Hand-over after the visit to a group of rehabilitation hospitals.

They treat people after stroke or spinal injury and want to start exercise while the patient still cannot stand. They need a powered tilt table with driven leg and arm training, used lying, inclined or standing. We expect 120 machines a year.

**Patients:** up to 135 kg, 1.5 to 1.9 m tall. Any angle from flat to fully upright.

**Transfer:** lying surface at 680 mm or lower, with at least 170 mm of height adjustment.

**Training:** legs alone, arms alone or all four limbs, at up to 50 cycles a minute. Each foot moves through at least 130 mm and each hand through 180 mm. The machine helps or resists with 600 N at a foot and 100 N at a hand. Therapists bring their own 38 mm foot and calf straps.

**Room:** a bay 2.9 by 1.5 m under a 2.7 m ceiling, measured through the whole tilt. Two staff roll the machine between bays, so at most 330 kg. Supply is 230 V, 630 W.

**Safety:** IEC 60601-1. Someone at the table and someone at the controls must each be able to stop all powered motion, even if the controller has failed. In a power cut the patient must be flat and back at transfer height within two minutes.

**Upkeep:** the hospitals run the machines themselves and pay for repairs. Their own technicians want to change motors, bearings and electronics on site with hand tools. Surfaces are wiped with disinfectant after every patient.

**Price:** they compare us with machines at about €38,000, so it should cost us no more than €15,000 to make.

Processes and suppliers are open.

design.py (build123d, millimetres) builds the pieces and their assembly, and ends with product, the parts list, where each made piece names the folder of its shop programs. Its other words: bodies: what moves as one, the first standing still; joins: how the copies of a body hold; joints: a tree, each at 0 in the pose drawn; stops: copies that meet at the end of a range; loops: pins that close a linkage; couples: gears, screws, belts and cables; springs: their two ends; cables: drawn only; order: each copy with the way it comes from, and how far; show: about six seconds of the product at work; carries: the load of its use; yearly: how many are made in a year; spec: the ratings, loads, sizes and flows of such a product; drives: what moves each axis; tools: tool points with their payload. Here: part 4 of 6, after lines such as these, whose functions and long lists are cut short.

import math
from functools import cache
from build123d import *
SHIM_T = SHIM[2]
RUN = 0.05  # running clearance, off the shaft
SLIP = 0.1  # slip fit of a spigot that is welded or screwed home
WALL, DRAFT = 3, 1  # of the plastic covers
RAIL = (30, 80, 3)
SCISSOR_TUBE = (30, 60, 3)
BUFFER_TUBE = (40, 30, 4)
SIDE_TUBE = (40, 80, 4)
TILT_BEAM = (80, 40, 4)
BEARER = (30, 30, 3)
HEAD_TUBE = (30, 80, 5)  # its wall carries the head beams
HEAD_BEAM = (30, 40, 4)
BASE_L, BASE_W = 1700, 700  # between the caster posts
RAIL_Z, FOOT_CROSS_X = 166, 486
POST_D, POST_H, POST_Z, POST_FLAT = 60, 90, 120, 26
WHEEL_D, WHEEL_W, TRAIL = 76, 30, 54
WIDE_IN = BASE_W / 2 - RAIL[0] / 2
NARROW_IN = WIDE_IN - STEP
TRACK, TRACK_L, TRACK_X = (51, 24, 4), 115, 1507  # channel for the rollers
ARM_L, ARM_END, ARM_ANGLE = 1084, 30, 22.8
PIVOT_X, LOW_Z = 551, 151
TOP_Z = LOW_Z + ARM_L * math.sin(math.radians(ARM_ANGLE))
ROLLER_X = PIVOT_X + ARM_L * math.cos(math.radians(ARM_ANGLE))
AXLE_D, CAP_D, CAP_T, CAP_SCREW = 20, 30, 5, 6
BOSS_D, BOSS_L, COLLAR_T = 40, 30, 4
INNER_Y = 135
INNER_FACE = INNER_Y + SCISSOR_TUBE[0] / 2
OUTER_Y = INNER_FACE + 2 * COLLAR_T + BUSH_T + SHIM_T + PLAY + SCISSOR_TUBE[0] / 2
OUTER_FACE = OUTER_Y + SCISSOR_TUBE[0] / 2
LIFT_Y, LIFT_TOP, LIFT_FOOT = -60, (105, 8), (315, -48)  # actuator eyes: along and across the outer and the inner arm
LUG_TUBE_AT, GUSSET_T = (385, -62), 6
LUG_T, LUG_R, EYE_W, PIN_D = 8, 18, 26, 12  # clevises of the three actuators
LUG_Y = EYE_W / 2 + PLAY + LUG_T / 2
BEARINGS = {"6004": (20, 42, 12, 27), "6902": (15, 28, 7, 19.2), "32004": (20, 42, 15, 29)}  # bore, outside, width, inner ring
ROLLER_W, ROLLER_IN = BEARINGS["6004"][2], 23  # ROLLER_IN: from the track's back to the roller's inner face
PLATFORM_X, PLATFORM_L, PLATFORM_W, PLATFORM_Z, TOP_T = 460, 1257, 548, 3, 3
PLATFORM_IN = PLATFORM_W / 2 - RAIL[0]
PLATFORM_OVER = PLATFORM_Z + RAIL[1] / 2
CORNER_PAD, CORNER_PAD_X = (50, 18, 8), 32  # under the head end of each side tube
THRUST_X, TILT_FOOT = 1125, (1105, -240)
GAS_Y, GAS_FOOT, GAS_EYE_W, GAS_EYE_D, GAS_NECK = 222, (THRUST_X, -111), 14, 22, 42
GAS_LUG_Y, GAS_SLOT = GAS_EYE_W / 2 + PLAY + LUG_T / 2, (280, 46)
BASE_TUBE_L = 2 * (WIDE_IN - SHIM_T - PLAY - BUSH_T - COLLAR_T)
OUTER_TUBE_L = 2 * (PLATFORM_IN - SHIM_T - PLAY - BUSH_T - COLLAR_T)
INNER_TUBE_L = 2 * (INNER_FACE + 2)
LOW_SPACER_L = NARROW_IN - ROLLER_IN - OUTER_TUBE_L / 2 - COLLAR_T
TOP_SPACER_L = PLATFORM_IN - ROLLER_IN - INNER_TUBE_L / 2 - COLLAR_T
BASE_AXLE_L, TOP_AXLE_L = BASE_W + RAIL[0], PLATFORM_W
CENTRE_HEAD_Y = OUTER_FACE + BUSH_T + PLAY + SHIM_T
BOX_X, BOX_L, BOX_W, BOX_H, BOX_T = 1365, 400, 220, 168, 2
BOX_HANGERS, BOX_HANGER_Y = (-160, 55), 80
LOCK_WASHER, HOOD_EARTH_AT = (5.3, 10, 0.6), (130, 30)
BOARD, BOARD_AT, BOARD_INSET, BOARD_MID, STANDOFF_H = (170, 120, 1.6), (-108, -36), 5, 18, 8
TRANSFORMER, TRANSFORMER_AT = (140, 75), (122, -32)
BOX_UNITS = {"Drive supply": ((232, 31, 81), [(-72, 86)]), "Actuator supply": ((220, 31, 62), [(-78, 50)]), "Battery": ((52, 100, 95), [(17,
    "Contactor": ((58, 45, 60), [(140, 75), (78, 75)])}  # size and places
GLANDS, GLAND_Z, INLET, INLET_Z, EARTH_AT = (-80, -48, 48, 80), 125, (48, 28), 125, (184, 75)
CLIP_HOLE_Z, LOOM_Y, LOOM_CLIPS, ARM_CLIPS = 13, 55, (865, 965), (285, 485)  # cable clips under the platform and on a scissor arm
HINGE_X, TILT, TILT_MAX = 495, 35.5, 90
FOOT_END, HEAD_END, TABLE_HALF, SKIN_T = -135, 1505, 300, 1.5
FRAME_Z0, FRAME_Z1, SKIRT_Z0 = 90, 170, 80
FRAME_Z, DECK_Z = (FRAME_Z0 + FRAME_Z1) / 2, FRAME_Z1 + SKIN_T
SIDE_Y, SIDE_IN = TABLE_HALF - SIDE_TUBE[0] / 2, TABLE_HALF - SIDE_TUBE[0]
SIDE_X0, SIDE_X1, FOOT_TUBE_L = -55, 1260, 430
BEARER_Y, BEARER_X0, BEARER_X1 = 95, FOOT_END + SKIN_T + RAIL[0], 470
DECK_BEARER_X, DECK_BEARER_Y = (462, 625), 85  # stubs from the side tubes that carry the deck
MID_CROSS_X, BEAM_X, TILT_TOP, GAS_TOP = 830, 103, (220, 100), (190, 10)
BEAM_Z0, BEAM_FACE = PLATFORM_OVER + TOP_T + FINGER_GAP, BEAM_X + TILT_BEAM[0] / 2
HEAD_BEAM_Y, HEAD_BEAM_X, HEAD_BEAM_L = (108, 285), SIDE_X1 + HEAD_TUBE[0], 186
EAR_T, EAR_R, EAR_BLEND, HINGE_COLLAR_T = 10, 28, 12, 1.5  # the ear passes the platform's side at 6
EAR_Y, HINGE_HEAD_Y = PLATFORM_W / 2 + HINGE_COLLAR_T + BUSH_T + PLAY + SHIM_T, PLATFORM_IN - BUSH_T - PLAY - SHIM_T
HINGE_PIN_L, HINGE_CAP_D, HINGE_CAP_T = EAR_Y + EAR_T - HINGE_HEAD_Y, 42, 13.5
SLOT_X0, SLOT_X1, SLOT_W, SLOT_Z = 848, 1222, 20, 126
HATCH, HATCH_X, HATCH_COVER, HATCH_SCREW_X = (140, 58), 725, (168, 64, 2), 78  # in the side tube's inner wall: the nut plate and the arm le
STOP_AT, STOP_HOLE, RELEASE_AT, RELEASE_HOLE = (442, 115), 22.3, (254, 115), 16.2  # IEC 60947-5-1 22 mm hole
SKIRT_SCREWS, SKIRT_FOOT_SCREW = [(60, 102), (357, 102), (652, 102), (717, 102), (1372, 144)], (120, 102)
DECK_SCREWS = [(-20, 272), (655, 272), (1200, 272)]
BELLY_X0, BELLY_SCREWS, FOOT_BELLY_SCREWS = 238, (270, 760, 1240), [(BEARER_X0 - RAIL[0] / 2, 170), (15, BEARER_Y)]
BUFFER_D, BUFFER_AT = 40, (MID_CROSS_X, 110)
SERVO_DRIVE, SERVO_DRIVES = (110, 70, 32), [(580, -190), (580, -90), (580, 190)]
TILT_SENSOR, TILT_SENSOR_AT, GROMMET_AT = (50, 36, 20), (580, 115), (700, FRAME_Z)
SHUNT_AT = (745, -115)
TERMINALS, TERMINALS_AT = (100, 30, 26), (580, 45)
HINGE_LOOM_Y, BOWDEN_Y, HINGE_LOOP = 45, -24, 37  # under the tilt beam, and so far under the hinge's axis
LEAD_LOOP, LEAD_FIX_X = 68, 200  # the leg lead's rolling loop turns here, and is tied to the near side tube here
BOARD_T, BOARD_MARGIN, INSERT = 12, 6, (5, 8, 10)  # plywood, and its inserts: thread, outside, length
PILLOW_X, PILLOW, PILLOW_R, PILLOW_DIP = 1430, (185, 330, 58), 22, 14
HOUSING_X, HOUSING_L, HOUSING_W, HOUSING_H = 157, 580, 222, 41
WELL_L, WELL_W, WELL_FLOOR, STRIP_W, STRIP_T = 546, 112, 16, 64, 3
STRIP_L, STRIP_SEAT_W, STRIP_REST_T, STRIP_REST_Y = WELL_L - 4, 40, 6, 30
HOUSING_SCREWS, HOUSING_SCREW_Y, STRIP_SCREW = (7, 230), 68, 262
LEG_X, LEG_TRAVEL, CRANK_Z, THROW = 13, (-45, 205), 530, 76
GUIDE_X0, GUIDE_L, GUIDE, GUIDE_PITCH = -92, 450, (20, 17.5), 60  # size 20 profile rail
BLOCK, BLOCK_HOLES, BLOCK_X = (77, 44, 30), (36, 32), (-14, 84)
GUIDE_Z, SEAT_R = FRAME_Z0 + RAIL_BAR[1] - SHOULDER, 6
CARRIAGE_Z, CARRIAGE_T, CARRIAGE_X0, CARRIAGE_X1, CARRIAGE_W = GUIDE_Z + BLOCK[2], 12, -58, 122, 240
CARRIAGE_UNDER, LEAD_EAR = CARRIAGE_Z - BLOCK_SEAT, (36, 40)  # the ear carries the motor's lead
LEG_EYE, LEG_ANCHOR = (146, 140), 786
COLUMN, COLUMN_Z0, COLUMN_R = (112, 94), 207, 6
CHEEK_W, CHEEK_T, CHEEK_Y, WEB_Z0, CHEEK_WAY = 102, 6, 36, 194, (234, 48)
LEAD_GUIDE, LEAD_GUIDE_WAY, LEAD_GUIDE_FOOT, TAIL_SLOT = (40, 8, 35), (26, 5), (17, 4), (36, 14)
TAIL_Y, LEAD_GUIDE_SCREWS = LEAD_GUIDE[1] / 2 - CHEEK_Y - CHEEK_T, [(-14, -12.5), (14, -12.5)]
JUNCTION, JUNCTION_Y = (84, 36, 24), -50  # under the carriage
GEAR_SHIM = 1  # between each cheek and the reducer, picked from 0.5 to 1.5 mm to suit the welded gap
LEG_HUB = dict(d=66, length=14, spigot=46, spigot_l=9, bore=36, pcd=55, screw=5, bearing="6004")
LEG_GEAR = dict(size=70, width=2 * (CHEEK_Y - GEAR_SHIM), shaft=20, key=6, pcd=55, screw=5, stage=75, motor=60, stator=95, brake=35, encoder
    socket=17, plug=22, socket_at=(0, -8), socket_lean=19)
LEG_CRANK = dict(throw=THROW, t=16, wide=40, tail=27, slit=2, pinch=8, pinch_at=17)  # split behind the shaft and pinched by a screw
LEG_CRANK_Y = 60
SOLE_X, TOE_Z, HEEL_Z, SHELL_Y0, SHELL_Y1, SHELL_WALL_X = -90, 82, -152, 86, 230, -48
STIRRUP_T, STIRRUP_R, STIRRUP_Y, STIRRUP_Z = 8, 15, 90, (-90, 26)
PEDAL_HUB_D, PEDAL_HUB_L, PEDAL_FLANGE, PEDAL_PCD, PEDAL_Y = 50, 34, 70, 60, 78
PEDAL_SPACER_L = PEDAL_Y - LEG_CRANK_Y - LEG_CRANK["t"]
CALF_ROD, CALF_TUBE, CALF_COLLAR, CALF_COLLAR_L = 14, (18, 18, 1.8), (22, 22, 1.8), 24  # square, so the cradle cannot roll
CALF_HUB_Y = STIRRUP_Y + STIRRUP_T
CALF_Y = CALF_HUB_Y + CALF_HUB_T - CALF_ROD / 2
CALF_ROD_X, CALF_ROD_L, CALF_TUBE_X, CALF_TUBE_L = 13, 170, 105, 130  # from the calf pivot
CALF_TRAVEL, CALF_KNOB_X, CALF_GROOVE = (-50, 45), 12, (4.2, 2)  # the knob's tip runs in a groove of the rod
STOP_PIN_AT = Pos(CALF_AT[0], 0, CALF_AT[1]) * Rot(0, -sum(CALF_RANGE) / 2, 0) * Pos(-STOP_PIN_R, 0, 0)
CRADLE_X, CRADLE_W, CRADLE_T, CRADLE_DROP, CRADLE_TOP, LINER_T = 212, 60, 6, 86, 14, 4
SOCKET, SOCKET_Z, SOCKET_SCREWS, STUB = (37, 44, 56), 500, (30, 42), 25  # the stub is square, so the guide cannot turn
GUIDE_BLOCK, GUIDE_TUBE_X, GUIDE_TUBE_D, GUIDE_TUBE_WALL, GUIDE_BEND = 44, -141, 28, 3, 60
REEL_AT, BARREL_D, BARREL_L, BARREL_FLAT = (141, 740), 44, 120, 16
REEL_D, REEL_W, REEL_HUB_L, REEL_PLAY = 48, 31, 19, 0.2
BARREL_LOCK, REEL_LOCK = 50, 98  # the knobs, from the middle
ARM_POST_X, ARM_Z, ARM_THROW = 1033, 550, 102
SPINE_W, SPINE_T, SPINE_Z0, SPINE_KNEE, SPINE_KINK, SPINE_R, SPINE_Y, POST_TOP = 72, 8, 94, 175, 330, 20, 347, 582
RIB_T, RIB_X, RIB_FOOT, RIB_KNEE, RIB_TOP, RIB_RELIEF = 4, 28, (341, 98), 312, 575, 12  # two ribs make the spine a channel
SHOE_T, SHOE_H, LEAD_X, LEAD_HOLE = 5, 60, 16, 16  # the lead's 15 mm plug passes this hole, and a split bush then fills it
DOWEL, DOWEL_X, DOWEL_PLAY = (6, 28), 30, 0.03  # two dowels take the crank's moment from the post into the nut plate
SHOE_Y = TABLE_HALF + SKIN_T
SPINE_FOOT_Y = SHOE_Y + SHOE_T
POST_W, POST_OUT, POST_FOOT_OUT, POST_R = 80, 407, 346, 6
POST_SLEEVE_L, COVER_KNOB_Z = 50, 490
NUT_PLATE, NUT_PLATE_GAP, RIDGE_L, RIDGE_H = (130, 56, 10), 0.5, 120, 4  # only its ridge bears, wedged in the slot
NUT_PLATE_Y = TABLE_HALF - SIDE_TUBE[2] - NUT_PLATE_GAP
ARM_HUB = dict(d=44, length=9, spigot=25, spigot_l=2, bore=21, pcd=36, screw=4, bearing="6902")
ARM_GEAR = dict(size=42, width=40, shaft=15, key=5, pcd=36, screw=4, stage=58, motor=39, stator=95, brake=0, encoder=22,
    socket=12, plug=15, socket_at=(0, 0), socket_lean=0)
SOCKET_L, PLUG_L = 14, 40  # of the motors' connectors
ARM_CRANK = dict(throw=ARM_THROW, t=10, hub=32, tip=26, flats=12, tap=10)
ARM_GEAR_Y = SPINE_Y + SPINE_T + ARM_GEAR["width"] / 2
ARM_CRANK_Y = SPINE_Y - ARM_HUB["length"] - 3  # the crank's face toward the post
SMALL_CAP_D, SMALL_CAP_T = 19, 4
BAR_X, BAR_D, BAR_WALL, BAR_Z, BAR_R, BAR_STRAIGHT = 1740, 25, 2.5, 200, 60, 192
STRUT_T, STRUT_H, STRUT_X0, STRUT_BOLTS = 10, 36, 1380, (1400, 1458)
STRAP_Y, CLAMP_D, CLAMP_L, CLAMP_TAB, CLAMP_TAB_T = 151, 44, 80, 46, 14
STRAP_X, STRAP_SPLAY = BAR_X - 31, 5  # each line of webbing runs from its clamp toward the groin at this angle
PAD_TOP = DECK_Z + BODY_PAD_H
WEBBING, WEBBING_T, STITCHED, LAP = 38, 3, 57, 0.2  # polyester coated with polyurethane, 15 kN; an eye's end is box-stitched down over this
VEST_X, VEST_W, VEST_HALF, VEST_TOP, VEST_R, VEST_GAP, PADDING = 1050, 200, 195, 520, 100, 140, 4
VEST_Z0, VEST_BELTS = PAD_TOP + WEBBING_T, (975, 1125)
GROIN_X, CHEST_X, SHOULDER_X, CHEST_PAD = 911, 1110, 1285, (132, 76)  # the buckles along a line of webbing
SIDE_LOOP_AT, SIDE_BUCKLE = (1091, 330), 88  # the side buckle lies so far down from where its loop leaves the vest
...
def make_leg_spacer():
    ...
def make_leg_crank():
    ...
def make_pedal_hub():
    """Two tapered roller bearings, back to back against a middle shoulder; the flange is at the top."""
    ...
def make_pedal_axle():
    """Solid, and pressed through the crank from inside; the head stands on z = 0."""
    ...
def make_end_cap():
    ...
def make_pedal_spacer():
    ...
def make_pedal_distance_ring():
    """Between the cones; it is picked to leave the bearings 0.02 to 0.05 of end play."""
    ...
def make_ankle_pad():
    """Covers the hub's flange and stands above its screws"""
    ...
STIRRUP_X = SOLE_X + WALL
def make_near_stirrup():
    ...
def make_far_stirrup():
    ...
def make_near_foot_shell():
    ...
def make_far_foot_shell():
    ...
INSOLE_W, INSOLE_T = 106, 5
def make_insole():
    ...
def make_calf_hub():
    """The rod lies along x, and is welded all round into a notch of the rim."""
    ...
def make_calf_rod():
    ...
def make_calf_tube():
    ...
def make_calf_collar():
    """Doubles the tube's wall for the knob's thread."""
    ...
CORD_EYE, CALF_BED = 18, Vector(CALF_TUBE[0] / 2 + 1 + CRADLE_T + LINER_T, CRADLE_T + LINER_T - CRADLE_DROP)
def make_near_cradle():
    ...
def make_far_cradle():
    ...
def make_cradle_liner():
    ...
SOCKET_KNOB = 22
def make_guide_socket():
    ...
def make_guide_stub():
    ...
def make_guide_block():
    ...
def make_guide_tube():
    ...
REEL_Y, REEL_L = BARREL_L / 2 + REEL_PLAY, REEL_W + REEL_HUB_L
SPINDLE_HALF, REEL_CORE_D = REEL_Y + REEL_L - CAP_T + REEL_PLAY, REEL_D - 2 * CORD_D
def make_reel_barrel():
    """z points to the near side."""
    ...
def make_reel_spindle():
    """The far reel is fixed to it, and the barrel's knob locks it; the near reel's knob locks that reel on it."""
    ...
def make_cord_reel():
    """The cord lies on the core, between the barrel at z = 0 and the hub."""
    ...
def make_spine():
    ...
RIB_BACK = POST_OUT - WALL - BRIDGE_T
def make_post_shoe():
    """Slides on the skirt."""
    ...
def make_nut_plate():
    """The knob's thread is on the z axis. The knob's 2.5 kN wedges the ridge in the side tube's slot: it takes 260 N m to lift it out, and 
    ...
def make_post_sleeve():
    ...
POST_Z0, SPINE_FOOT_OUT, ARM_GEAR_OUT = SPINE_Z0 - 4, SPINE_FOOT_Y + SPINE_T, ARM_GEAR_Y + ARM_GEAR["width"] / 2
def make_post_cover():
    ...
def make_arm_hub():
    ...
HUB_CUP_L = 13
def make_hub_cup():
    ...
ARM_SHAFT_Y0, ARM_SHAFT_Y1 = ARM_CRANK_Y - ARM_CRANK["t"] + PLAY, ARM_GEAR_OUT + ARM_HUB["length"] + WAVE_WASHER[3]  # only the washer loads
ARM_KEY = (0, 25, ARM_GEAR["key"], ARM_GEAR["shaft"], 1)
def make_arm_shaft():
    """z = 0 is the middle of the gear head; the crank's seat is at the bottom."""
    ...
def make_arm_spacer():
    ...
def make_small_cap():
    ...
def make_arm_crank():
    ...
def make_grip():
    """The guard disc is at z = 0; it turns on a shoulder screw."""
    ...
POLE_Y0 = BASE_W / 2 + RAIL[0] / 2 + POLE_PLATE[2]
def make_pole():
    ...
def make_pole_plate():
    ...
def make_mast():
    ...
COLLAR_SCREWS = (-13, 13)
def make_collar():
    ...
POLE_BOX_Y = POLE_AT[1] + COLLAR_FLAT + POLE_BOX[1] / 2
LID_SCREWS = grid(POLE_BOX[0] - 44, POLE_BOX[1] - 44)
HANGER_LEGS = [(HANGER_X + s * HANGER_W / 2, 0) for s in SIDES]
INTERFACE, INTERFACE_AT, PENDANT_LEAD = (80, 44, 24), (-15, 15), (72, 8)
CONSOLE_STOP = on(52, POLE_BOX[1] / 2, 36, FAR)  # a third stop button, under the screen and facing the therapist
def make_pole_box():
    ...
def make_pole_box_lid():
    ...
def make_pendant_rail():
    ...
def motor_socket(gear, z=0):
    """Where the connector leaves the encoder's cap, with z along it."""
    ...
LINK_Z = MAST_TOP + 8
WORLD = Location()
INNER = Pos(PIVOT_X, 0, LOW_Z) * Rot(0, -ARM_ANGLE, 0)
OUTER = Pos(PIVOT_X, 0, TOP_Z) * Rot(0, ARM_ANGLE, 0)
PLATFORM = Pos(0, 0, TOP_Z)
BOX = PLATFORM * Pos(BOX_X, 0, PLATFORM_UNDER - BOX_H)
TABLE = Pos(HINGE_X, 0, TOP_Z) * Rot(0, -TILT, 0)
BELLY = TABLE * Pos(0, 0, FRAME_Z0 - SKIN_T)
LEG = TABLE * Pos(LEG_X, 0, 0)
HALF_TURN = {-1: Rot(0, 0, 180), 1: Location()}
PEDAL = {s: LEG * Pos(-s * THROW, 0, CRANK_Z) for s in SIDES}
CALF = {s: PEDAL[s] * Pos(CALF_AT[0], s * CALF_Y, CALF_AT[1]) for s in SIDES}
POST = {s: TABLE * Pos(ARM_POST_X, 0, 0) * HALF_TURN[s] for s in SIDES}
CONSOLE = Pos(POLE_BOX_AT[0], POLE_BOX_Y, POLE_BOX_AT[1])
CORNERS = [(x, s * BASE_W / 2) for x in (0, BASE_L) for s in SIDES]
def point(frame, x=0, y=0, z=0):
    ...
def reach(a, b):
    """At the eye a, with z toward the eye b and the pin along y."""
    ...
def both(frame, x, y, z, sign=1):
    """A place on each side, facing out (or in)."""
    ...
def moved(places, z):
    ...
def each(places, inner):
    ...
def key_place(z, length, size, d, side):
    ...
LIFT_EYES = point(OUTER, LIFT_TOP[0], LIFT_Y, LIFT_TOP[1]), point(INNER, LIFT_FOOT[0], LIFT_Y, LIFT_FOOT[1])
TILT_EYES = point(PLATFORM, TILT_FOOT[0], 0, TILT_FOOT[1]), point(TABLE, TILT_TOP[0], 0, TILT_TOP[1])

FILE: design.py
LEG_EYES = point(TABLE, LEG_ANCHOR, 0, LEG_EYE[1]), point(LEG, LEG_EYE[0], 0, LEG_EYE[1])
GAS_EYES = [(point(PLATFORM, GAS_FOOT[0], s * GAS_Y, GAS_FOOT[1]), point(TABLE, GAS_TOP[0], s * GAS_Y, GAS_TOP[1])) for s in SIDES]
POSTS = list(POST.values())
AT = {}

# Base
AT["Near rail"], AT["Far rail"] = ([Pos(POST_FLAT, s * BASE_W / 2, RAIL_Z)] for s in SIDES)
AT["Foot cross tube"] = [Pos(FOOT_CROSS_X, 0, RAIL_Z)]
AT["Head cross tube"] = [Pos(BASE_L, 0, RAIL_Z)]
AT["Caster post"] = [Pos(x, y, POST_Z) * Rot(0, 0, math.copysign(90, -y) if x else 0) for x, y in CORNERS]
AT["Post cap"] = moved(AT["Caster post"], POST_H)
AT["Caster stem"] = AT["Caster fork"] = AT["Caster foot"] = [Pos(x, y, 0) for x, y in CORNERS]
AT["Caster wheel"] = [on(x - TRAIL, y, WHEEL_D / 2, FAR) for x, y in CORNERS]
TRACK_SHIFT = (TRACK[0] - 2 * TRACK[2] - BEARINGS["6004"][1]) / 2 - RUN  # the loaded flange touches the roller
AT["Track"] = both(WORLD, TRACK_X, NARROW_IN, LOW_Z + TRACK_SHIFT, -1) + both(PLATFORM, TRACK_X, PLATFORM_IN, -TRACK_SHIFT, -1)

# Scissor lift
AT["Scissor arm"] = [frame * Pos(0, s * y, 0) for frame, y in ((INNER, INNER_Y), (OUTER, OUTER_Y)) for s in SIDES]
AT["Base pivot tube"] = [INNER * on(0, 0, 0, FAR)]
AT["Inner pivot tube"] = [INNER * on(ARM_L, 0, 0, FAR)]
AT["Outer pivot tube"] = [OUTER * on(x, 0, 0, FAR) for x in (0, ARM_L)]
AT["Bush boss"] = both(INNER, 0, BASE_TUBE_L / 2, 0) + both(OUTER, 0, OUTER_TUBE_L / 2, 0) + both(OUTER, ARM_L / 2, OUTER_FACE - SCISSOR_TUBE[0], 0, -1)
AT["Hinge boss"] = both(PLATFORM, HINGE_X, PLATFORM_W / 2, 0)
AT["Axle boss"] = both(INNER, ARM_L / 2, INNER_FACE, 0) + both(INNER, ARM_L, INNER_TUBE_L / 2, 0) + both(OUTER, ARM_L, OUTER_TUBE_L / 2, 0)
AT["Bush"] = moved(AT["Bush boss"], COLLAR_T) + moved(AT["Hinge boss"], HINGE_COLLAR_T)
AT["Bush"] += both(OUTER, ARM_L / 2, OUTER_FACE, 0) + both(PLATFORM, HINGE_X, PLATFORM_IN, 0, -1)
AT["Gusset"] = [INNER * Pos(0, s * (LUG_TUBE_L + GUSSET_T) / 2, 0) for s in SIDES]
AT["Lug tube"] = [INNER * Pos(LUG_TUBE_AT[0], 0, LUG_TUBE_AT[1])]
AT["Lift foot lug"] = [INNER * Pos(0, LIFT_Y + s * LUG_Y, 0) for s in SIDES]
AT["Lift top lug"] = [OUTER * Pos(0, LIFT_Y + s * LUG_Y, 0) for s in SIDES]
AT["Base axle"] = [on(PIVOT_X, 0, LOW_Z, NEAR)]

AT["Platform axle"] = [on(PIVOT_X, 0, TOP_Z, NEAR)]
AT["Low roller axle"] = [on(ROLLER_X, 0, LOW_Z, NEAR)]
AT["Top roller axle"] = [on(ROLLER_X, 0, TOP_Z, NEAR)]
AT["Centre pin"] = both(INNER, ARM_L / 2, CENTRE_HEAD_Y, 0)
AT["Low spacer"] = moved(AT["Axle boss"][4:], COLLAR_T)
AT["Top spacer"] = moved(AT["Axle boss"][2:4], COLLAR_T)
AT["Roller inner ring"] = AT["Roller outer ring"] = moved(AT["Low spacer"], LOW_SPACER_L) + moved(AT["Top spacer"], TOP_SPACER_L)
AT["Roller cap"] = moved(AT["Roller inner ring"], ROLLER_W)
AT["Roller screw"] = moved(AT["Roller cap"], CAP_T)
LEG_CAPS = both(LEG, 0, LEG_SHAFT_HALF, CRANK_Z)
AT["Axle cap"] = both(WORLD, PIVOT_X, BASE_AXLE_L / 2, LOW_Z) + both(PLATFORM, PIVOT_X, TOP_AXLE_L / 2, 0) + both(INNER, ARM_L / 2, INNER_FACE - SCISSOR_TUBE[0], 0,
    -1) + LEG_CAPS
AT["Axle screw"] = moved(AT["Axle cap"], CAP_T)
for name, (rear, front) in (("Lift", LIFT_EYES), ("Tilt", TILT_EYES), ("Length", LEG_EYES)):
    AT[name + " actuator"] = [reach(rear, front)]
    AT[name + " rod"] = [reach(rear, front) * Pos(0, 0, math.dist(rear, front))]
AT["Clevis pin"] = [on(x, y - LUG_Y - LUG_T / 2, z, NEAR) for x, y, z in (*LIFT_EYES, *TILT_EYES, *LEG_EYES)]
AT["Clevis clip"] = moved(AT["Clevis pin"], -CLEVIS_GRIP - CLIPS[9][1] - 0.025)

# Platform
AT["Platform side tube"] = [PLATFORM * Pos(PLATFORM_X, s * (PLATFORM_W - RAIL[0]) / 2, PLATFORM_Z) for s in SIDES]
AT["Platform end tube"] = [PLATFORM * Pos(PLATFORM_X + PLATFORM_L - RAIL[0] / 2, 0, PLATFORM_Z)]
AT["Thrust tube"] = [PLATFORM * Pos(THRUST_X, 0, PLATFORM_Z)]
AT["Buffer tube"] = [PLATFORM * Pos(HINGE_X + BUFFER_AT[0], 0, PLATFORM_OVER - BUFFER_TUBE[1] / 2)]
AT["Box hanger"] = [PLATFORM * Pos(BOX_X + x, 0, PLATFORM_Z) for x in BOX_HANGERS]
AT["Platform top"] = [PLATFORM * Pos(PLATFORM_X, 0, PLATFORM_OVER)]
AT["Tilt hanger"] = [PLATFORM * Pos(0, s * LUG_Y, 0) for s in SIDES]
AT["Gas foot lug"] = [PLATFORM * Pos(0, s * GAS_Y + k * GAS_LUG_Y, 0) for s in SIDES for k in SIDES]
AT["Tube plug"] = each(AT["Platform side tube"], [on(0, 0, 0, FOOT), on(PLATFORM_L, 0, 0, HEAD)])
AT["Corner pad"] = each(AT["Platform side tube"], [on(PLATFORM_L - CORNER_PAD_X, 0, -RAIL[1] / 2, DOWN)])
AT["Cable clip"] = [PLATFORM * on(x, LOOM_Y, PLATFORM_OVER, DOWN) for x in LOOM_CLIPS] + [INNER * on(x, INNER_FACE - SCISSOR_TUBE[0], 0, NEAR) for x in ARM_CLIPS]
LEAD_TIE = (CARRIAGE_X1 - LEAD_EAR[0] / 2, -(CARRIAGE_W + LEAD_EAR[1]) / 2, CARRIAGE_Z - CLIP_HOLE_Z)
AT["Cable clip"] += [TABLE * on(BEAM_X, y, BEAM_Z0, DOWN) for y in (HINGE_LOOM_Y, BOWDEN_Y)]
AT["Cable clip"] += [TABLE * on(LEAD_FIX_X, -SIDE_IN, LEAD_TIE[2], FAR), LEG * on(*LEAD_TIE[:2], CARRIAGE_Z, DOWN)]
AT["Gas cylinder"] = [reach(a, b) for a, b in GAS_EYES]
AT["Gas rod"] = [reach(b, a) for a, b in GAS_EYES]
AT["Strut pin"] = [on(*eyes[k], out(s * facing)) * Pos(0, 0, GAS_LUG_Y + LUG_T / 2) for k, facing in enumerate((1, -1)) for s, eyes in zip(SIDES, GAS_EYES)]
AT["Strut clip"] = moved(AT["Strut pin"], -GAS_GRIP - CLIPS[9][1] - 0.025)
AT["Hinge pin"] = both(TABLE, 0, HINGE_HEAD_Y, 0, -1)
AT["Hinge cap"] = both(TABLE, 0, EAR_Y + EAR_T, 0)
AT["Hinge screw"] = moved(AT["Hinge cap"], HINGE_CAP_T)
AT["Frame shim"] = both(WORLD, PIVOT_X, WIDE_IN, LOW_Z, -1) + both(INNER, ARM_L / 2, INNER_FACE + COLLAR_T, 0) + moved(AT["Centre pin"], -SHIM_T) + both(PLATFORM, PIVOT_X,
    PLATFORM_IN, 0, -1) + both(TABLE, 0, EAR_Y, 0, -1) + moved(AT["Hinge pin"], -SHIM_T)

# Electrics box
AT["Box hood"] = AT["Box tray"] = [BOX]
AT["Hood screw"] = [BOX * on(x, s * BOX_HANGER_Y, BOX_H - BOX_T, DOWN) for x in BOX_HANGERS for s in SIDES]
AT["Tray screw"] = each([BOX], box_screws(BOX_W / 2 + BOX_T) + flange_screws(BOX_W / 2))
for name, (size, places) in BOX_UNITS.items():
    AT[name] = [BOX * Pos(*at, BOX_T) for at in places]
AT["Box unit screw"] = [BOX * p for size, places in BOX_UNITS.values() for at in places for p in unit_screws(size, at)]
AT["Transformer"] = [BOX * Pos(*TRANSFORMER_AT, BOX_T)]
AT["Transformer screw"] = [BOX * on(*TRANSFORMER_AT, 0, DOWN)]
AT["Standoff"] = each([BOX * Pos(*BOARD_AT, 0)], BOARD_HOLES)
AT["Control board"] = [BOX * Pos(*BOARD_AT, STANDOFF_H)]
AT["Board screw"] = moved(AT["Standoff"], STANDOFF_H + BOARD[2])
AT["Earth stud"] = [BOX * Pos(*EARTH_AT, 0), BOX * on(*HOOD_EARTH_AT, BOX_H, DOWN)]
AT["Earth washer"] = moved(AT["Earth stud"], BOX_T)
AT["Earth nut"] = moved(AT["Earth washer"], LOCK_WASHER[2])
AT["Mains inlet"] = [BOX * on(BOX_L / 2, 0, INLET_Z, HEAD)]
AT["Inlet screw"] = moved(each([BOX], INLET_SCREWS), 3)
AT["Tray nut"] = each(AT["Tray screw"], [on(0, 0, -2 * BOX_T, DOWN)])
AT["Inlet nut"] = each(each([BOX], INLET_SCREWS), [on(0, 0, -BOX_T, DOWN)])
AT["Cable gland"] = [BOX * on(-BOX_L / 2, y, GLAND_Z, FOOT) for y in GLANDS]
AT["Gland nut"] = [BOX * on(BOX_T - BOX_L / 2, y, GLAND_Z, HEAD) for y in GLANDS]

# Table
AT["Near side tube"], AT["Far side tube"] = ([TABLE * Pos(0, s * SIDE_Y, FRAME_Z)] for s in SIDES)
AT["Table foot tube"] = [TABLE * Pos(BEARER_X0 - RAIL[0] / 2, 0, FRAME_Z)]
AT["Table mid tube"] = [TABLE * Pos(MID_CROSS_X, 0, FRAME_Z)]
AT["Table head tube"] = [TABLE * Pos(SIDE_X1 + HEAD_TUBE[0] / 2, 0, FRAME_Z)]
AT["Tilt beam"] = [TABLE * Pos(BEAM_X, 0, BEAM_Z0 + TILT_BEAM[1] / 2)]
AT["Bearer"] = [TABLE * Pos(0, s * BEARER_Y, GUIDE_Z) for s in SIDES]
AT["Belt lug"] = [TABLE * on(SIDE_LOOP_AT[0] + e * BELT_LUG_X, s * SIDE_IN, 0, UP, out(s)) for s in SIDES for e in SIDES]
AT["Belt bar"] = [TABLE * on(SIDE_LOOP_AT[0] + BELT_LUG_X + LUG_T / 2, s * BELT_BAR[0], BELT_BAR[1], HEAD, out(s)) for s in SIDES]
AT["Belt clip"] = moved(AT["Belt bar"], -BELT_GRIP - CLIPS[9][1] - 0.025)
AT["Belt guide"] = [TABLE * Pos(x, y, DECK_Z) for x, y in BELT_GUIDES]
AT["Hole plug"] = [BELLY * on(x, y, 0, DOWN) for x, y in HAND_HOLES]
AT["Deck bearer"] = [TABLE * Pos(x, s * (SIDE_IN + DECK_BEARER_Y) / 2, FRAME_Z1 - BEARER[1] / 2) for s in SIDES for x in DECK_BEARER_X]
AT["Bearer tie"] = [TABLE * Pos(BEARER_X1 + BEARER[0] / 2, 0, FRAME_Z0 + BEARER[1] / 2)]
AT["Strut beam"], AT["Skirt beam"] = ([TABLE * Pos(HEAD_BEAM_X, s * y, HEAD_BEAM_Z) for s in SIDES] for y in HEAD_BEAM_Y)
AT["Head gusset"] = moved(AT["Strut beam"] + AT["Skirt beam"], -HEAD_BEAM[1] / 2)
AT["Ear"] = [TABLE * Pos(0, s * (EAR_Y + EAR_T / 2), 0) for s in SIDES]
AT["Tilt lug"] = AT["Anchor lug"] = [TABLE * Pos(0, s * LUG_Y, 0) for s in SIDES]
AT["Gas top lug"] = [TABLE * Pos(0, s * GAS_Y + k * GAS_LUG_Y, 0) for s in SIDES for k in SIDES]
AT["Stop plate"] = [TABLE * Pos(HEAD_STOP_X, 0, 0)]
AT["Strip rest"] = [TABLE * Pos(0, s * STRIP_REST_Y, 0) for s in SIDES]
AT["End stop"] = [TABLE * on(BEARER_X0, END_STOP_Y, END_STOP_Z, HEAD), TABLE * on(HEAD_STOP_X, END_STOP_Y, END_STOP_Z, FOOT)]
AT["Near skirt"] = AT["Far skirt"] = [TABLE]
AT["Skirt screw"] = [TABLE * p for s in SIDES for p in [on(x, s * SHOE_Y, z, out(s)) for x,
    z in SKIRT_SCREWS] + [on(FOOT_END, s * SKIRT_FOOT_SCREW[0], SKIRT_FOOT_SCREW[1], FOOT)]]
AT["Deck"] = [TABLE * Pos(0, 0, FRAME_Z1)]
AT["Deck screw"] = [TABLE * Pos(x, y, DECK_Z) for x, y in mirrored(DECK_SCREWS)]
AT["Belly"] = AT["Foot belly"] = [BELLY]
AT["Belly screw"] = [BELLY * on(x, y, 0, DOWN) for x, y in mirrored([(x, SIDE_Y) for x in BELLY_SCREWS] + FOOT_BELLY_SCREWS)]
AT["Buffer"] = [BELLY * on(x, y, 0, DOWN) for x, y in mirrored([BUFFER_AT])]
AT["Pressure strip"] = [BELLY]
AT["Servo drive"] = [BELLY * Pos(*at, SKIN_T) for at in SERVO_DRIVES]
AT["Shunt regulator"] = [BELLY * Pos(*SHUNT_AT, SKIN_T)]
AT["Hatch cover"] = both(TABLE, HATCH_X, SIDE_IN, FRAME_Z, -1)
AT["Hatch screw"] = each(AT["Hatch cover"], [Pos(s * HATCH_SCREW_X, 0, HATCH_COVER[2]) for s in SIDES])
AT["Grommet"] = both(TABLE, GROMMET_AT[0], SIDE_IN - HATCH_COVER[2], GROMMET_AT[1], -1) + [on(RAIL_LEAD[0], WIDE_IN, RAIL_Z + RAIL_LEAD[1], NEAR)]
AT["Tilt sensor"] = [BELLY * Pos(*TILT_SENSOR_AT, SKIN_T)]
AT["Terminal strip"] = [BELLY * Pos(*TERMINALS_AT, SKIN_T)]
AT["Drive screw"] = [BELLY * p for size, at in BELLY_UNITS for p in unit_screws(size, at)]
AT["Stop button"] = [TABLE * on(STOP_AT[0], -SHOE_Y, STOP_AT[1], NEAR), CONSOLE * CONSOLE_STOP, TABLE * on(STOP_AT[0], SHOE_Y, STOP_AT[1], FAR)]
AT["Stop button nut"] = [TABLE * on(STOP_AT[0], -TABLE_HALF, STOP_AT[1], FAR), CONSOLE * CONSOLE_STOP * on(0, 0, -WALL, DOWN),
    TABLE * on(STOP_AT[0], TABLE_HALF, STOP_AT[1], NEAR)]
AT["Release knob"] = [TABLE * on(RELEASE_AT[0], -SHOE_Y, RELEASE_AT[1], NEAR)]
AT["Release knob nut"] = [TABLE * on(RELEASE_AT[0], SIDE_TUBE[2] - TABLE_HALF, RELEASE_AT[1], FAR)]
AT["Slot housing"] = [TABLE * Pos(HOUSING_X, 0, DECK_Z) * HALF_TURN[s] for s in SIDES]
AT["Slot strip"] = [TABLE * Pos(HOUSING_X, 0, DECK_Z + WELL_FLOOR)]
AT["Strip screw"] = each(AT["Slot strip"], [Pos(s * STRIP_SCREW, 0, STRIP_T) for s in SIDES])
AT["Housing screw"] = [TABLE * on(x, y, FRAME_Z1, DOWN) for x, y in HOUSING_HOLES]
AT["Near leg pad"] = AT["Far leg pad"] = AT["Body pad"] = AT["Body board"] = [TABLE * Pos(0, 0, DECK_Z)]
AT["Leg board"] = [TABLE * Pos(0, 0, DECK_Z + BOARD_T) * Rot(180, 0, 0), TABLE * Pos(0, 0, DECK_Z)]
AT["Pad insert"] = [TABLE * Pos(x, y, DECK_Z) for x, y in PAD_HOLES]
AT["Pad screw"] = [TABLE * on(x, y, FRAME_Z1, DOWN) for x, y in PAD_HOLES]
AT["Pillow"] = [TABLE * Pos(PILLOW_X, 0, PAD_TOP)]

# Head bar and harness
AT["Head bar half"] = [TABLE * Pos(BAR_X, 0, BAR_Z) * HALF_TURN[s] for s in SIDES]
AT["Head strut"] = [TABLE * Pos(0, s * STRUT_Y, 0) for s in SIDES]
AT["Strut screw"] = [TABLE * on(x, s * (HEAD_BEAM_Y[0] + HEAD_BEAM[0] / 2), HEAD_BEAM_Z, out(s)) for s in SIDES for x in STRUT_BOLTS]
AT["Strap clamp"] = AT["Clamp back"] = [TABLE * Pos(BAR_X, s * STRAP_Y, BAR_Z + 2 * BAR_R) for s in SIDES]
AT["Clamp screw"] = each(AT["Clamp back"], CLAMP_SCREWS)
AT["Clamp knob"] = each(AT["Clamp back"], [on(BAR_D / 2 + 16, 0, 0, HEAD)])
LINES = [TABLE * Pos(STRAP_X, s * STRAP_Y, 0) * Rot(0, 0, s * STRAP_SPLAY) * Pos(-STRAP_X, 0, 0) for s in SIDES]
AT["Vest"] = [TABLE * Pos(VEST_X, 0, 0)]
AT["Vest belt"] = [TABLE * Pos(x, 0, 0) for x in VEST_BELTS]
AT["Cuff"] = AT["Cuff lining"] = AT["Cuff strap"] = AT["Chest strap"] = AT["Link strap"] = AT["Shoulder strap"] = LINES
AT["Chest pad"] = [LINES[1] * Pos((GROIN_X + CHEST_X) / 2, 0, VEST_TOP + 2 * WEBBING_T + LAP)]
ON_BAR, ON_BAR_ANGLE = abreast(*SHOULDER_EYE)
AT["Strap slide"] = each(LINES, [Pos(ON_BAR.X, 0, ON_BAR.Y) * Rot(0, -ON_BAR_ANGLE, 0) * Pos(-SLIDE_AT, 0, (WEBBING_T + LAP) / 2)])
AT["Side loop"] = AT["Side belt"] = [TABLE * Pos(SIDE_LOOP_AT[0], 0, 0) * HALF_TURN[s] for s in SIDES]
AT["Buckle"] = [line * Pos(x, 0, VEST_TOP) for x in (GROIN_X, CHEST_X, SHOULDER_X) for line in LINES] + each(AT["Vest belt"], [on(0, 0, VEST_BELT_Z, UP, FAR)])
AT["Buckle"] += each(AT["Side belt"], [Pos(0, *tuple(side_run(SIDE_BUCKLE))[:2]) * Rot(SIDE_ANGLE, 0, 0) * on(0, 0, -WEBBING_T / 2, UP, FAR)])

# Leg unit
AT["Guide rail"] = [TABLE * Pos(0, s * BEARER_Y, GUIDE_Z) for s in SIDES]
AT["Rail screw"] = each(AT["Guide rail"], [Pos(x, 0, GUIDE[1] - 8.5) for x in GUIDE_SCREWS])
AT["Runner block"] = [LEG * Pos(x, s * BEARER_Y, GUIDE_Z) for s in SIDES for x in BLOCK_X]
AT["Carriage plate"] = [LEG * Pos(0, 0, CARRIAGE_UNDER)]
AT["Block screw"] = each([LEG * Pos(0, 0, CHEEK_Z0)], BLOCK_SCREWS)
AT["Carriage lug"] = [LEG * Pos(0, s * LUG_Y, 0) for s in SIDES]
AT["Lead guide"] = [LEG * Pos(0, TAIL_Y, CHEEK_Z0)]
AT["Lead guide screw"] = each(AT["Lead guide"], [Pos(x, y, LEAD_GUIDE_FOOT[1]) for x, y in LEAD_GUIDE_SCREWS])
AT["Junction box"] = [LEG * on(0, JUNCTION_Y, CARRIAGE_UNDER, DOWN)]
AT["Junction screw"] = each(AT["Junction box"], unit_screws(JUNCTION, z=-CARRIAGE_T))
AT["Cheek"] = [LEG * on(0, y, CRANK_Z, NEAR) for y in (-CHEEK_Y, LEG_HUB_Y)]
AT["Web"] = [LEG * Pos(x, 0, 0) for x in (-CHEEK_W / 2, CHEEK_W / 2 - CHEEK_T)]
AT["Column cover"] = [LEG * HALF_TURN[s] for s in SIDES]
AT["Blanking plate"] = [LEG * on(CHEEK_W / 2, 0, SOCKET_Z, HEAD)]
AT["Blanking screw"] = each(AT["Blanking plate"], grid(*SOCKET_SCREWS, BLANK_T))
AT["Reducer shim"] = both(LEG, 0, CHEEK_Y - GEAR_SHIM, CRANK_Z)
AT["Column screw"] = each([LEG], column_screws(COLUMN[1] / 2))
AT["Leg reducer"] = AT["Leg stator"] = AT["Leg brake"] = AT["Leg encoder"] = AT["Leg rotor"] = [LEG * Pos(0, 0, CRANK_Z)]
AT["Leg plug"] = each(AT["Leg encoder"], [motor_socket(LEG_GEAR, SOCKET_L)])
AT["Leg output"] = [LEG * Pos(0, 0, CRANK_Z) * Rot(0, 90, 0)]
AT["Leg shaft"] = [LEG * on(0, 0, CRANK_Z, FAR)]
AT["Leg drive key"] = each(AT["Leg shaft"], [key_place(*LEG_KEY)])
AT["Crank key"] = each(AT["Leg shaft"], [key_place(*seat) for seat in CRANK_KEYS])
AT["Leg hub"] = both(LEG, 0, LEG_HUB_Y, CRANK_Z)
AT["Leg hub screw"] = each(AT["Leg hub"], ring(LEG_HUB["pcd"], LEG_HUB["length"]))
AT["Leg inner ring"] = AT["Leg outer ring"] = moved(AT["Leg hub"], LEG_HUB["length"] - ROLLER_W)
AT["Leg spacer"] = moved(AT["Leg hub"], LEG_HUB["length"])
AT["Leg crank"] = [LEG * on(0, s * LEG_CRANK_Y, CRANK_Z, out(s), (-s, 0, 0)) for s in SIDES]
AT["Pinch screw"] = each(AT["Leg crank"], [on(-LEG_CRANK["pinch_at"], LEG_CRANK["wide"] / 2, LEG_CRANK["t"] / 2, FAR)])
AT["Pedal hub"] = [PEDAL[s] * on(0, s * PEDAL_Y, 0, out(s)) for s in SIDES]
AT["Pedal hub screw"] = each(AT["Pedal hub"], ring(PEDAL_PCD, PEDAL_HUB_L))
AT["Pedal inner ring"] = AT["Pedal outer ring"] = each(AT["Pedal hub"], [Pos(0, 0, z) for z in (0, PEDAL_HUB_L - BEARINGS["32004"][2])])
AT["Pedal distance ring"] = moved(AT["Pedal hub"], BEARINGS["32004"][2])
AT["Pedal spacer"] = moved(AT["Pedal hub"], -PEDAL_SPACER_L)
AT["Pedal axle"] = [PEDAL[s] * on(0, s * LEG_CRANK_Y, 0, out(-s)) for s in SIDES]
AT["Ankle pad"] = moved(AT["Pedal hub"], PEDAL_HUB_L)
AT["Stop pin"] = [PEDAL[s] * STOP_PIN_AT * on(0, s * STIRRUP_Y, 0, out(s)) for s in SIDES]
AT["Near stirrup"] = AT["Near foot shell"] = [PEDAL[-1]]
AT["Far stirrup"] = AT["Far foot shell"] = [PEDAL[1]]
AT["Insole"] = [PEDAL[s] * Pos(STIRRUP_X + STIRRUP_T, s * (SHELL_Y1 - 10 - INSOLE_W / 2), 0) for s in SIDES]
AT["Calf pivot"] = [CALF[s] * on(0, s * (CALF_HUB_Y - CALF_Y), 0, out(s)) for s in SIDES]
AT["Calf hub"] = moved(AT["Calf pivot"], SLIP)
AT["Calf rod"] = [CALF[s] * on(CALF_ROD_X, 0, 0, HEAD, UP) for s in SIDES]
AT["Calf tube"] = AT["Calf collar"] = [CALF[s] * on(CALF_TUBE_X, 0, 0, HEAD, UP) for s in SIDES]
AT["Calf knob"] = each(AT["Calf tube"], [on(CALF_ROD / 2 - CALF_GROOVE[1] + 10, 0, CALF_KNOB_X, HEAD)])
AT["Near cradle"], AT["Far cradle"] = ([CALF[s] * Pos(CRADLE_X, 0, 0)] for s in SIDES)
AT["Cradle liner"] = [CALF[s] * Pos(CRADLE_X + CRADLE_W / 2, 0, 0) * HALF_TURN[s] for s in SIDES]
AT["Guide socket"] = [LEG * Pos(-CHEEK_W / 2, 0, SOCKET_Z)]
AT["Socket screw"] = each(each(AT["Guide socket"], [on(-SOCKET[0], 0, 0, FOOT)]), grid(*SOCKET_SCREWS))
AT["Socket knob"] = each(AT["Guide socket"], [on(-SOCKET_KNOB, -STUB / 2 - 16, 0, NEAR)])
AT["Guide stub"] = [LEG * on(GUIDE_TUBE_X + GUIDE_BLOCK / 2, 0, SOCKET_Z, HEAD)]
AT["Guide block"] = [LEG * Pos(GUIDE_TUBE_X, 0, SOCKET_Z)]
AT["Guide tube"] = moved(AT["Guide block"], GUIDE_BLOCK / 2)
AT["Reel barrel"] = AT["Reel spindle"] = [LEG * on(REEL_AT[0], 0, REEL_AT[1], NEAR)]
AT["Cord reel"] = AT["Cord coil"] = [LEG * on(REEL_AT[0], s * REEL_Y, REEL_AT[1], out(s), (-s, 0, 0)) for s in SIDES]
AT["End cap"] = AT["Ankle pad"] + both(LEG, REEL_AT[0], SPINDLE_HALF, REEL_AT[1])
AT["End screw"] = moved(AT["End cap"], CAP_T)
CORD_ENDS = []
for s in SIDES:
    reel, eye = Vector(point(LEG, REEL_AT[0], s * (REEL_Y + REEL_W / 2), REEL_AT[1])), Vector(point(CALF[s], CRADLE_X + 5, 0, CORD_EYE + 6))
    CORD_ENDS.append((list(reel + (eye - reel).normalized() * REEL_D / 2), list(eye)))
AT["Near cord"], AT["Far cord"] = ([on(*a, tuple(Vector(b) - Vector(a)), tuple((Vector(b) - Vector(a)).cross(Vector(FAR))))] for a, b in CORD_ENDS)
AT["Cord knob"], AT["Reel set screw"] = ([LEG * Pos(REEL_AT[0], y, REEL_AT[1] + BARREL_D / 2) for y in ys] for ys in ((-BARREL_LOCK, -REEL_LOCK), [REEL_LOCK]))

# Arm posts
AT["Spine"] = AT["Post cover"] = POSTS
AT["Post shoe"] = each(POSTS, [on(0, SPINE_FOOT_Y, SLOT_Z, NEAR)])
AT["Lead bush"] = each(AT["Post shoe"], [Pos(LEAD_X, 0, 0)])
AT["Spine rib"] = each(POSTS, [Pos(s * RIB_X, 0, 0) for s in SIDES])
AT["Knob bridge"] = each(POSTS, [on(0, RIB_BACK, COVER_KNOB_Z, FAR)])
AT["Post dowel"] = each(POSTS, [on(s * DOWEL_X, SPINE_FOOT_OUT, SLOT_Z, NEAR) for s in SIDES])

AT["Shoe screw"] = each(POSTS, [on(-LEAD_X, NUT_PLATE_Y + RIDGE_H, SLOT_Z, FAR)])
AT["Nut plate"] = each(POSTS, [on(0, NUT_PLATE_Y, SLOT_Z, FAR)])
AT["Post sleeve"] = each(POSTS, [on(0, SPINE_FOOT_OUT, SLOT_Z, FAR)])
AT["Post knob"] = moved(AT["Post sleeve"], POST_SLEEVE_L)
AT["Cover knob"] = each(POSTS, [on(0, POST_OUT, COVER_KNOB_Z, FAR)])
AT["Arm reducer"] = AT["Arm stator"] = AT["Arm encoder"] = AT["Arm rotor"] = AT["Arm output"] = each(POSTS, [Pos(0, ARM_GEAR_Y, ARM_Z)])
AT["Arm plug"] = each(AT["Arm encoder"], [motor_socket(ARM_GEAR, SOCKET_L)])
AT["Arm shaft"] = each(POSTS, [on(0, ARM_GEAR_Y, ARM_Z, FAR, UP)])
AT["Arm drive key"] = each(AT["Arm shaft"], [key_place(*ARM_KEY)])
AT["Arm hub"] = each(POSTS, [on(0, SPINE_Y, ARM_Z, NEAR), on(0, ARM_GEAR_OUT, ARM_Z, FAR)])
AT["Inner hub screw"], AT["Outer hub screw"] = (each(AT["Arm hub"][k::2], ring(ARM_HUB["pcd"], ARM_HUB["length"])) for k in (0, 1))
AT["Arm inner ring"] = AT["Arm outer ring"] = moved(AT["Arm hub"], ARM_HUB["length"] - BEARINGS["6902"][2])
AT["Arm spacer"] = moved(AT["Arm hub"][::2], ARM_HUB["length"])
AT["Arm crank"] = each(POSTS, [on(0, ARM_CRANK_Y, ARM_Z, NEAR, UP)])
AT["Spring washer"] = moved(AT["Arm hub"][1::2], ARM_HUB["length"])
AT["Small cap"] = each(POSTS, [on(0, ARM_CRANK_Y - ARM_CRANK["t"], ARM_Z, NEAR), on(0, ARM_SHAFT_Y1, ARM_Z, FAR)])
AT["Small cap screw"] = moved(AT["Small cap"], SMALL_CAP_T)
AT["Hub cup"] = each(POSTS, [on(0, ARM_SHAFT_Y1 + SMALL_CAP_T + 1 - (HUB_CUP_L - 2), ARM_Z, FAR)])
AT["Grip axle"] = each(AT["Arm crank"], [Pos(ARM_THROW, 0, ARM_CRANK["t"])])
AT["Grip"] = moved(AT["Grip axle"], 0.2)

# Console
AT["Pole"] = [Pos(POLE_AT[0], POLE_Y0, RAIL_Z)]
AT["Pole plate"] = [on(POLE_AT[0], POLE_Y0 - POLE_PLATE[2], RAIL_Z, FAR)]
AT["Pole screw"] = each([on(POLE_AT[0], WIDE_IN, RAIL_Z, NEAR)], grid(*POLE_BOLTS))
AT["Crush sleeve"] = moved(AT["Pole screw"] + AT["Strut screw"], -RAIL[0])
AT["Mast"] = [Pos(*POLE_AT, MAST_Z0)]
AT["Pole knob"] = [on(POLE_AT[0] - MAST_D / 2 - 10, POLE_AT[1], POLE_KNOB_Z, FOOT)]
AT["Screen arm"] = [Pos(*POLE_AT, LINK_Z)]
AT["Arm set screw"] = each(AT["Screen arm"], [on(MAST_D / 2 + 8, 0, -22, HEAD)])
AT["Screen head"] = [Pos(*SWIVEL_AT, LINK_Z)]
AT["Screen"] = [Pos(*SCREEN_AT)]
AT["Screen screw"] = each([Pos(*SCREEN_AT) * on(0, -4, 0, NEAR)], grid(VESA, VESA))
AT["Collar"] = [Pos(*POLE_AT, COLLAR_Z - COLLAR_H / 2)]
AT["Collar knob"] = [on(POLE_AT[0] - POLE_D / 2 - 16, POLE_AT[1], COLLAR_Z, FOOT)]
AT["Collar screw"] = [on(POLE_AT[0], POLE_AT[1] + COLLAR_FLAT + WALL, COLLAR_Z + z, FAR) for z in COLLAR_SCREWS]
AT["Pole bush"] = [on(POLE_AT[0], POLE_AT[1] + COLLAR_FLAT + WALL, COLLAR_Z, FAR)]
AT["Pole box"] = [CONSOLE]
AT["Pole box lid"] = moved([CONSOLE], POLE_BOX[2])
AT["Lid screw"] = each(each([CONSOLE], LID_SCREWS), [on(0, 0, POLE_BOX[2] - 4, DOWN)])
AT["Console interface"] = [CONSOLE * Pos(*INTERFACE_AT, WALL)]
AT["Interface screw"] = each([CONSOLE], unit_screws(INTERFACE, INTERFACE_AT))
AT["Pendant rail"] = [CONSOLE * Pos(HANGER_LEGS[0][0], 0, -HANGER_H)]
AT["Pendant"] = [Pos(PENDANT_X, POLE_BOX_Y, POLE_BOX_AT[1] - HANGER_H)]


def placed(piece, name):
    return [place * piece for place in AT[name]]


if __name__ == "__main__":
    assembly = Compound(
        children=[
            *placed(make_near_rail(), "Near rail"),  # Near rail
            *placed(make_far_rail(), "Far rail"),  # Far rail
            *placed(make_foot_cross_tube(), "Foot cross tube"),  # Foot cross tube
            *placed(make_head_cross_tube(), "Head cross tube"),  # Head cross tube
            *placed(make_caster_post(), "Caster post"),  # Caster post
            *placed(make_crush_sleeve(), "Crush sleeve"),  # Crush sleeve
            *placed(make_post_cap(), "Post cap"),  # Post cap
            *placed(make_track(), "Track"),  # Track
            *placed(make_scissor_arm(), "Scissor arm"),  # Scissor arm
            *placed(make_base_pivot_tube(), "Base pivot tube"),  # Base pivot tube
            *placed(make_outer_pivot_tube(), "Outer pivot tube"),  # Outer pivot tube
            *placed(make_inner_pivot_tube(), "Inner pivot tube"),  # Inner pivot tube
            *placed(make_bush_boss(), "Bush boss"),  # Bush boss
            *placed(make_axle_boss(), "Axle boss"),  # Axle boss
            *placed(make_gusset(), "Gusset"),  # Gusset
            *placed(make_lug_tube(), "Lug tube"),  # Lug tube
            *placed(make_lift_foot_lug(), "Lift foot lug"),  # Lift foot lug
            *placed(make_lift_top_lug(), "Lift top lug"),  # Lift top lug
            *placed(make_base_axle(), "Base axle"),  # Base axle
            *placed(make_platform_axle(), "Platform axle"),  # Platform axle
            *placed(make_low_roller_axle(), "Low roller axle"),  # Low roller axle
            *placed(make_top_roller_axle(), "Top roller axle"),  # Top roller axle
            *placed(make_centre_pin(), "Centre pin"),  # Centre pin
            *placed(make_hinge_pin(), "Hinge pin"),  # Hinge pin
            *placed(make_axle_cap(), "Axle cap"),  # Axle cap
            *placed(make_roller_cap(), "Roller cap"),  # Roller cap
            *placed(make_end_cap(), "End cap"),  # End cap
            *placed(make_hinge_cap(), "Hinge cap"),  # Hinge cap
            *placed(make_low_spacer(), "Low spacer"),  # Low spacer
            *placed(make_top_spacer(), "Top spacer"),  # Top spacer
            *placed(make_strut_pin(), "Strut pin"),  # Strut pin
            *placed(make_clevis_pin(), "Clevis pin"),  # Clevis pin
            *placed(make_leg_shaft(), "Leg shaft"),  # Leg shaft
            *placed(make_arm_shaft(), "Arm shaft"),  # Arm shaft
            *placed(make_platform_side_tube(), "Platform side tube"),  # Platform side tube
            *placed(make_platform_end_tube(), "Platform end tube"),  # Platform end tube
            *placed(make_thrust_tube(), "Thrust tube"),  # Thrust tube
            *placed(make_buffer_tube(), "Buffer tube"),  # Buffer tube
            *placed(make_box_hanger(), "Box hanger"),  # Box hanger
            *placed(make_platform_top(), "Platform top"),  # Platform top
            *placed(make_tilt_hanger(), "Tilt hanger"),  # Tilt hanger
            *placed(make_gas_foot_lug(), "Gas foot lug"),  # Gas foot lug
            *placed(make_box_hood(), "Box hood"),  # Box hood
            *placed(make_box_tray(), "Box tray"),  # Box tray
            *placed(make_control_board(), "Control board"),  # Control board
            *placed(make_near_side_tube(), "Near side tube"),  # Near side tube
            *placed(make_far_side_tube(), "Far side tube"),  # Far side tube
            *placed(make_table_foot_tube(), "Table foot tube"),  # Table foot tube
            *placed(make_table_mid_tube(), "Table mid tube"),  # Table mid tube
            *placed(make_table_head_tube(), "Table head tube"),  # Table head tube
            *placed(make_bearer_tie(), "Bearer tie"),  # Bearer tie
            *placed(make_bearer(), "Bearer"),  # Bearer
            *placed(make_belt_bar(), "Belt bar"),  # Belt bar
            *placed(make_deck_bearer(), "Deck bearer"),  # Deck bearer
            *placed(make_strut_beam(), "Strut beam"),  # Strut beam
            *placed(make_skirt_beam(), "Skirt beam"),  # Skirt beam
            *placed(make_head_gusset(), "Head gusset"),  # Head gusset
            *placed(make_stop_plate(), "Stop plate"),  # Stop plate
            *placed(make_tilt_beam(), "Tilt beam"),  # Tilt beam
            *placed(make_ear(), "Ear"),  # Ear
            *placed(make_tilt_lug(), "Tilt lug"),  # Tilt lug
            *placed(make_gas_top_lug(), "Gas top lug"),  # Gas top lug
            *placed(make_anchor_lug(), "Anchor lug"),  # Anchor lug
            *placed(make_deck(), "Deck"),  # Deck
            *placed(make_near_skirt(), "Near skirt"),  # Near skirt
            *placed(make_far_skirt(), "Far skirt"),  # Far skirt
            *placed(make_belly(), "Belly"),  # Belly
            *placed(make_foot_belly(), "Foot belly"),  # Foot belly
            *placed(make_slot_strip(), "Slot strip"),  # Slot strip
            *placed(make_slot_housing(), "Slot housing"),  # Slot housing
            *placed(make_column_cover(), "Column cover"),  # Column cover
            *placed(make_post_cover(), "Post cover"),  # Post cover
            *placed(make_near_foot_shell(), "Near foot shell"),  # Near foot shell
            *placed(make_far_foot_shell(), "Far foot shell"),  # Far foot shell
            *placed(make_pole_box(), "Pole box"),  # Pole box
            *placed(make_pole_box_lid(), "Pole box lid"),  # Pole box lid
            *placed(make_body_pad(), "Body pad"),  # Body pad
            *placed(make_near_leg_pad(), "Near leg pad"),  # Near leg pad
            *placed(make_far_leg_pad(), "Far leg pad"),  # Far leg pad
            *placed(make_pillow(), "Pillow"),  # Pillow
            *placed(make_cradle_liner(), "Cradle liner"),  # Cradle liner
            *placed(make_ankle_pad(), "Ankle pad"),  # Ankle pad
            *placed(make_body_board(), "Body board"),  # Body board
            *placed(make_leg_board(), "Leg board"),  # Leg board
            *placed(make_head_bar_half(), "Head bar half"),  # Head bar half
            *placed(make_head_strut(), "Head strut"),  # Head strut
            *placed(make_pole(), "Pole"),  # Pole
            *placed(make_pole_plate(), "Pole plate"),  # Pole plate
            *placed(make_mast(), "Mast"),  # Mast
            *placed(make_pendant_rail(), "Pendant rail"),  # Pendant rail
            *placed(make_calf_rod(), "Calf rod"),  # Calf rod
            *placed(make_calf_tube(), "Calf tube"),  # Calf tube
            *placed(make_calf_collar(), "Calf collar"),  # Calf collar
            *placed(make_strap_clamp(), "Strap clamp"),  # Strap clamp
            *placed(make_clamp_back(), "Clamp back"),  # Clamp back
            *placed(make_near_cradle(), "Near cradle"),  # Near cradle
            *placed(make_far_cradle(), "Far cradle"),  # Far cradle
            *placed(make_vest(), "Vest"),  # Vest
            *placed(make_cuff(), "Cuff"),  # Cuff
            *placed(make_cuff_lining(), "Cuff lining"),  # Cuff lining
            *placed(make_chest_pad(), "Chest pad"),  # Chest pad
            *placed(make_vest_belt(), "Vest belt"),  # Vest belt
            *placed(make_cuff_strap(), "Cuff strap"),  # Cuff strap
            *placed(make_link_strap(), "Link strap"),  # Link strap
            *placed(make_shoulder_strap(), "Shoulder strap"),  # Shoulder strap
            *placed(make_chest_strap(), "Chest strap"),  # Chest strap
            *placed(make_side_loop(), "Side loop"),  # Side loop
            *placed(make_side_belt(), "Side belt"),  # Side belt
            *placed(make_carriage_plate(), "Carriage plate"),  # Carriage plate
            *placed(make_carriage_lug(), "Carriage lug"),  # Carriage lug
            *placed(make_cheek(), "Cheek"),  # Cheek
            *placed(make_web(), "Web"),  # Web
            *placed(make_reducer_shim(), "Reducer shim"),  # Reducer shim
            *placed(make_blanking_plate(), "Blanking plate"),  # Blanking plate
            *placed(make_spine(), "Spine"),  # Spine
            *placed(make_near_stirrup(), "Near stirrup"),  # Near stirrup
            *placed(make_far_stirrup(), "Far stirrup"),  # Far stirrup
            *placed(make_leg_hub(), "Leg hub"),  # Leg hub
            *placed(make_calf_hub(), "Calf hub"),  # Calf hub

            *placed(make_hub_cup(), "Hub cup"),  # Hub cup
            *placed(make_grip(), "Grip"),  # Grip
            *placed(make_hatch_cover(), "Hatch cover"),  # Hatch cover
            *placed(make_insole(), "Insole"),  # Insole
            *placed(make_leg_spacer(), "Leg spacer"),  # Leg spacer
            *placed(make_leg_crank(), "Leg crank"),  # Leg crank
            *placed(make_arm_crank(), "Arm crank"),  # Arm crank
            *placed(make_pedal_axle(), "Pedal axle"),  # Pedal axle
            *placed(make_pedal_spacer(), "Pedal spacer"),  # Pedal spacer
            *placed(make_pedal_distance_ring(), "Pedal distance ring"),  # Pedal distance ring
            *placed(make_nut_plate(), "Nut plate"),  # Nut plate
            *placed(make_post_sleeve(), "Post sleeve"),  # Post sleeve
            *placed(make_arm_spacer(), "Arm spacer"),  # Arm spacer
            *placed(make_small_cap(), "Small cap"),  # Small cap
            *placed(make_pedal_hub(), "Pedal hub"),  # Pedal hub
            *placed(make_guide_socket(), "Guide socket"),  # Guide socket
            *placed(make_collar(), "Collar"),  # Collar
            *placed(make_post_shoe(), "Post shoe"),  # Post shoe
            *placed(make_arm_hub(), "Arm hub"),  # Arm hub
            *placed(make_cord_reel(), "Cord reel"),  # Cord reel
            *placed(make_guide_stub(), "Guide stub"),  # Guide stub
            *placed(make_guide_block(), "Guide block"),  # Guide block
            *placed(make_guide_tube(), "Guide tube"),  # Guide tube
            *placed(make_reel_barrel(), "Reel barrel"),  # Reel barrel
            *placed(make_reel_spindle(), "Reel spindle"),  # Reel spindle
            *placed(make_hinge_boss(), "Hinge boss"),  # Hinge boss
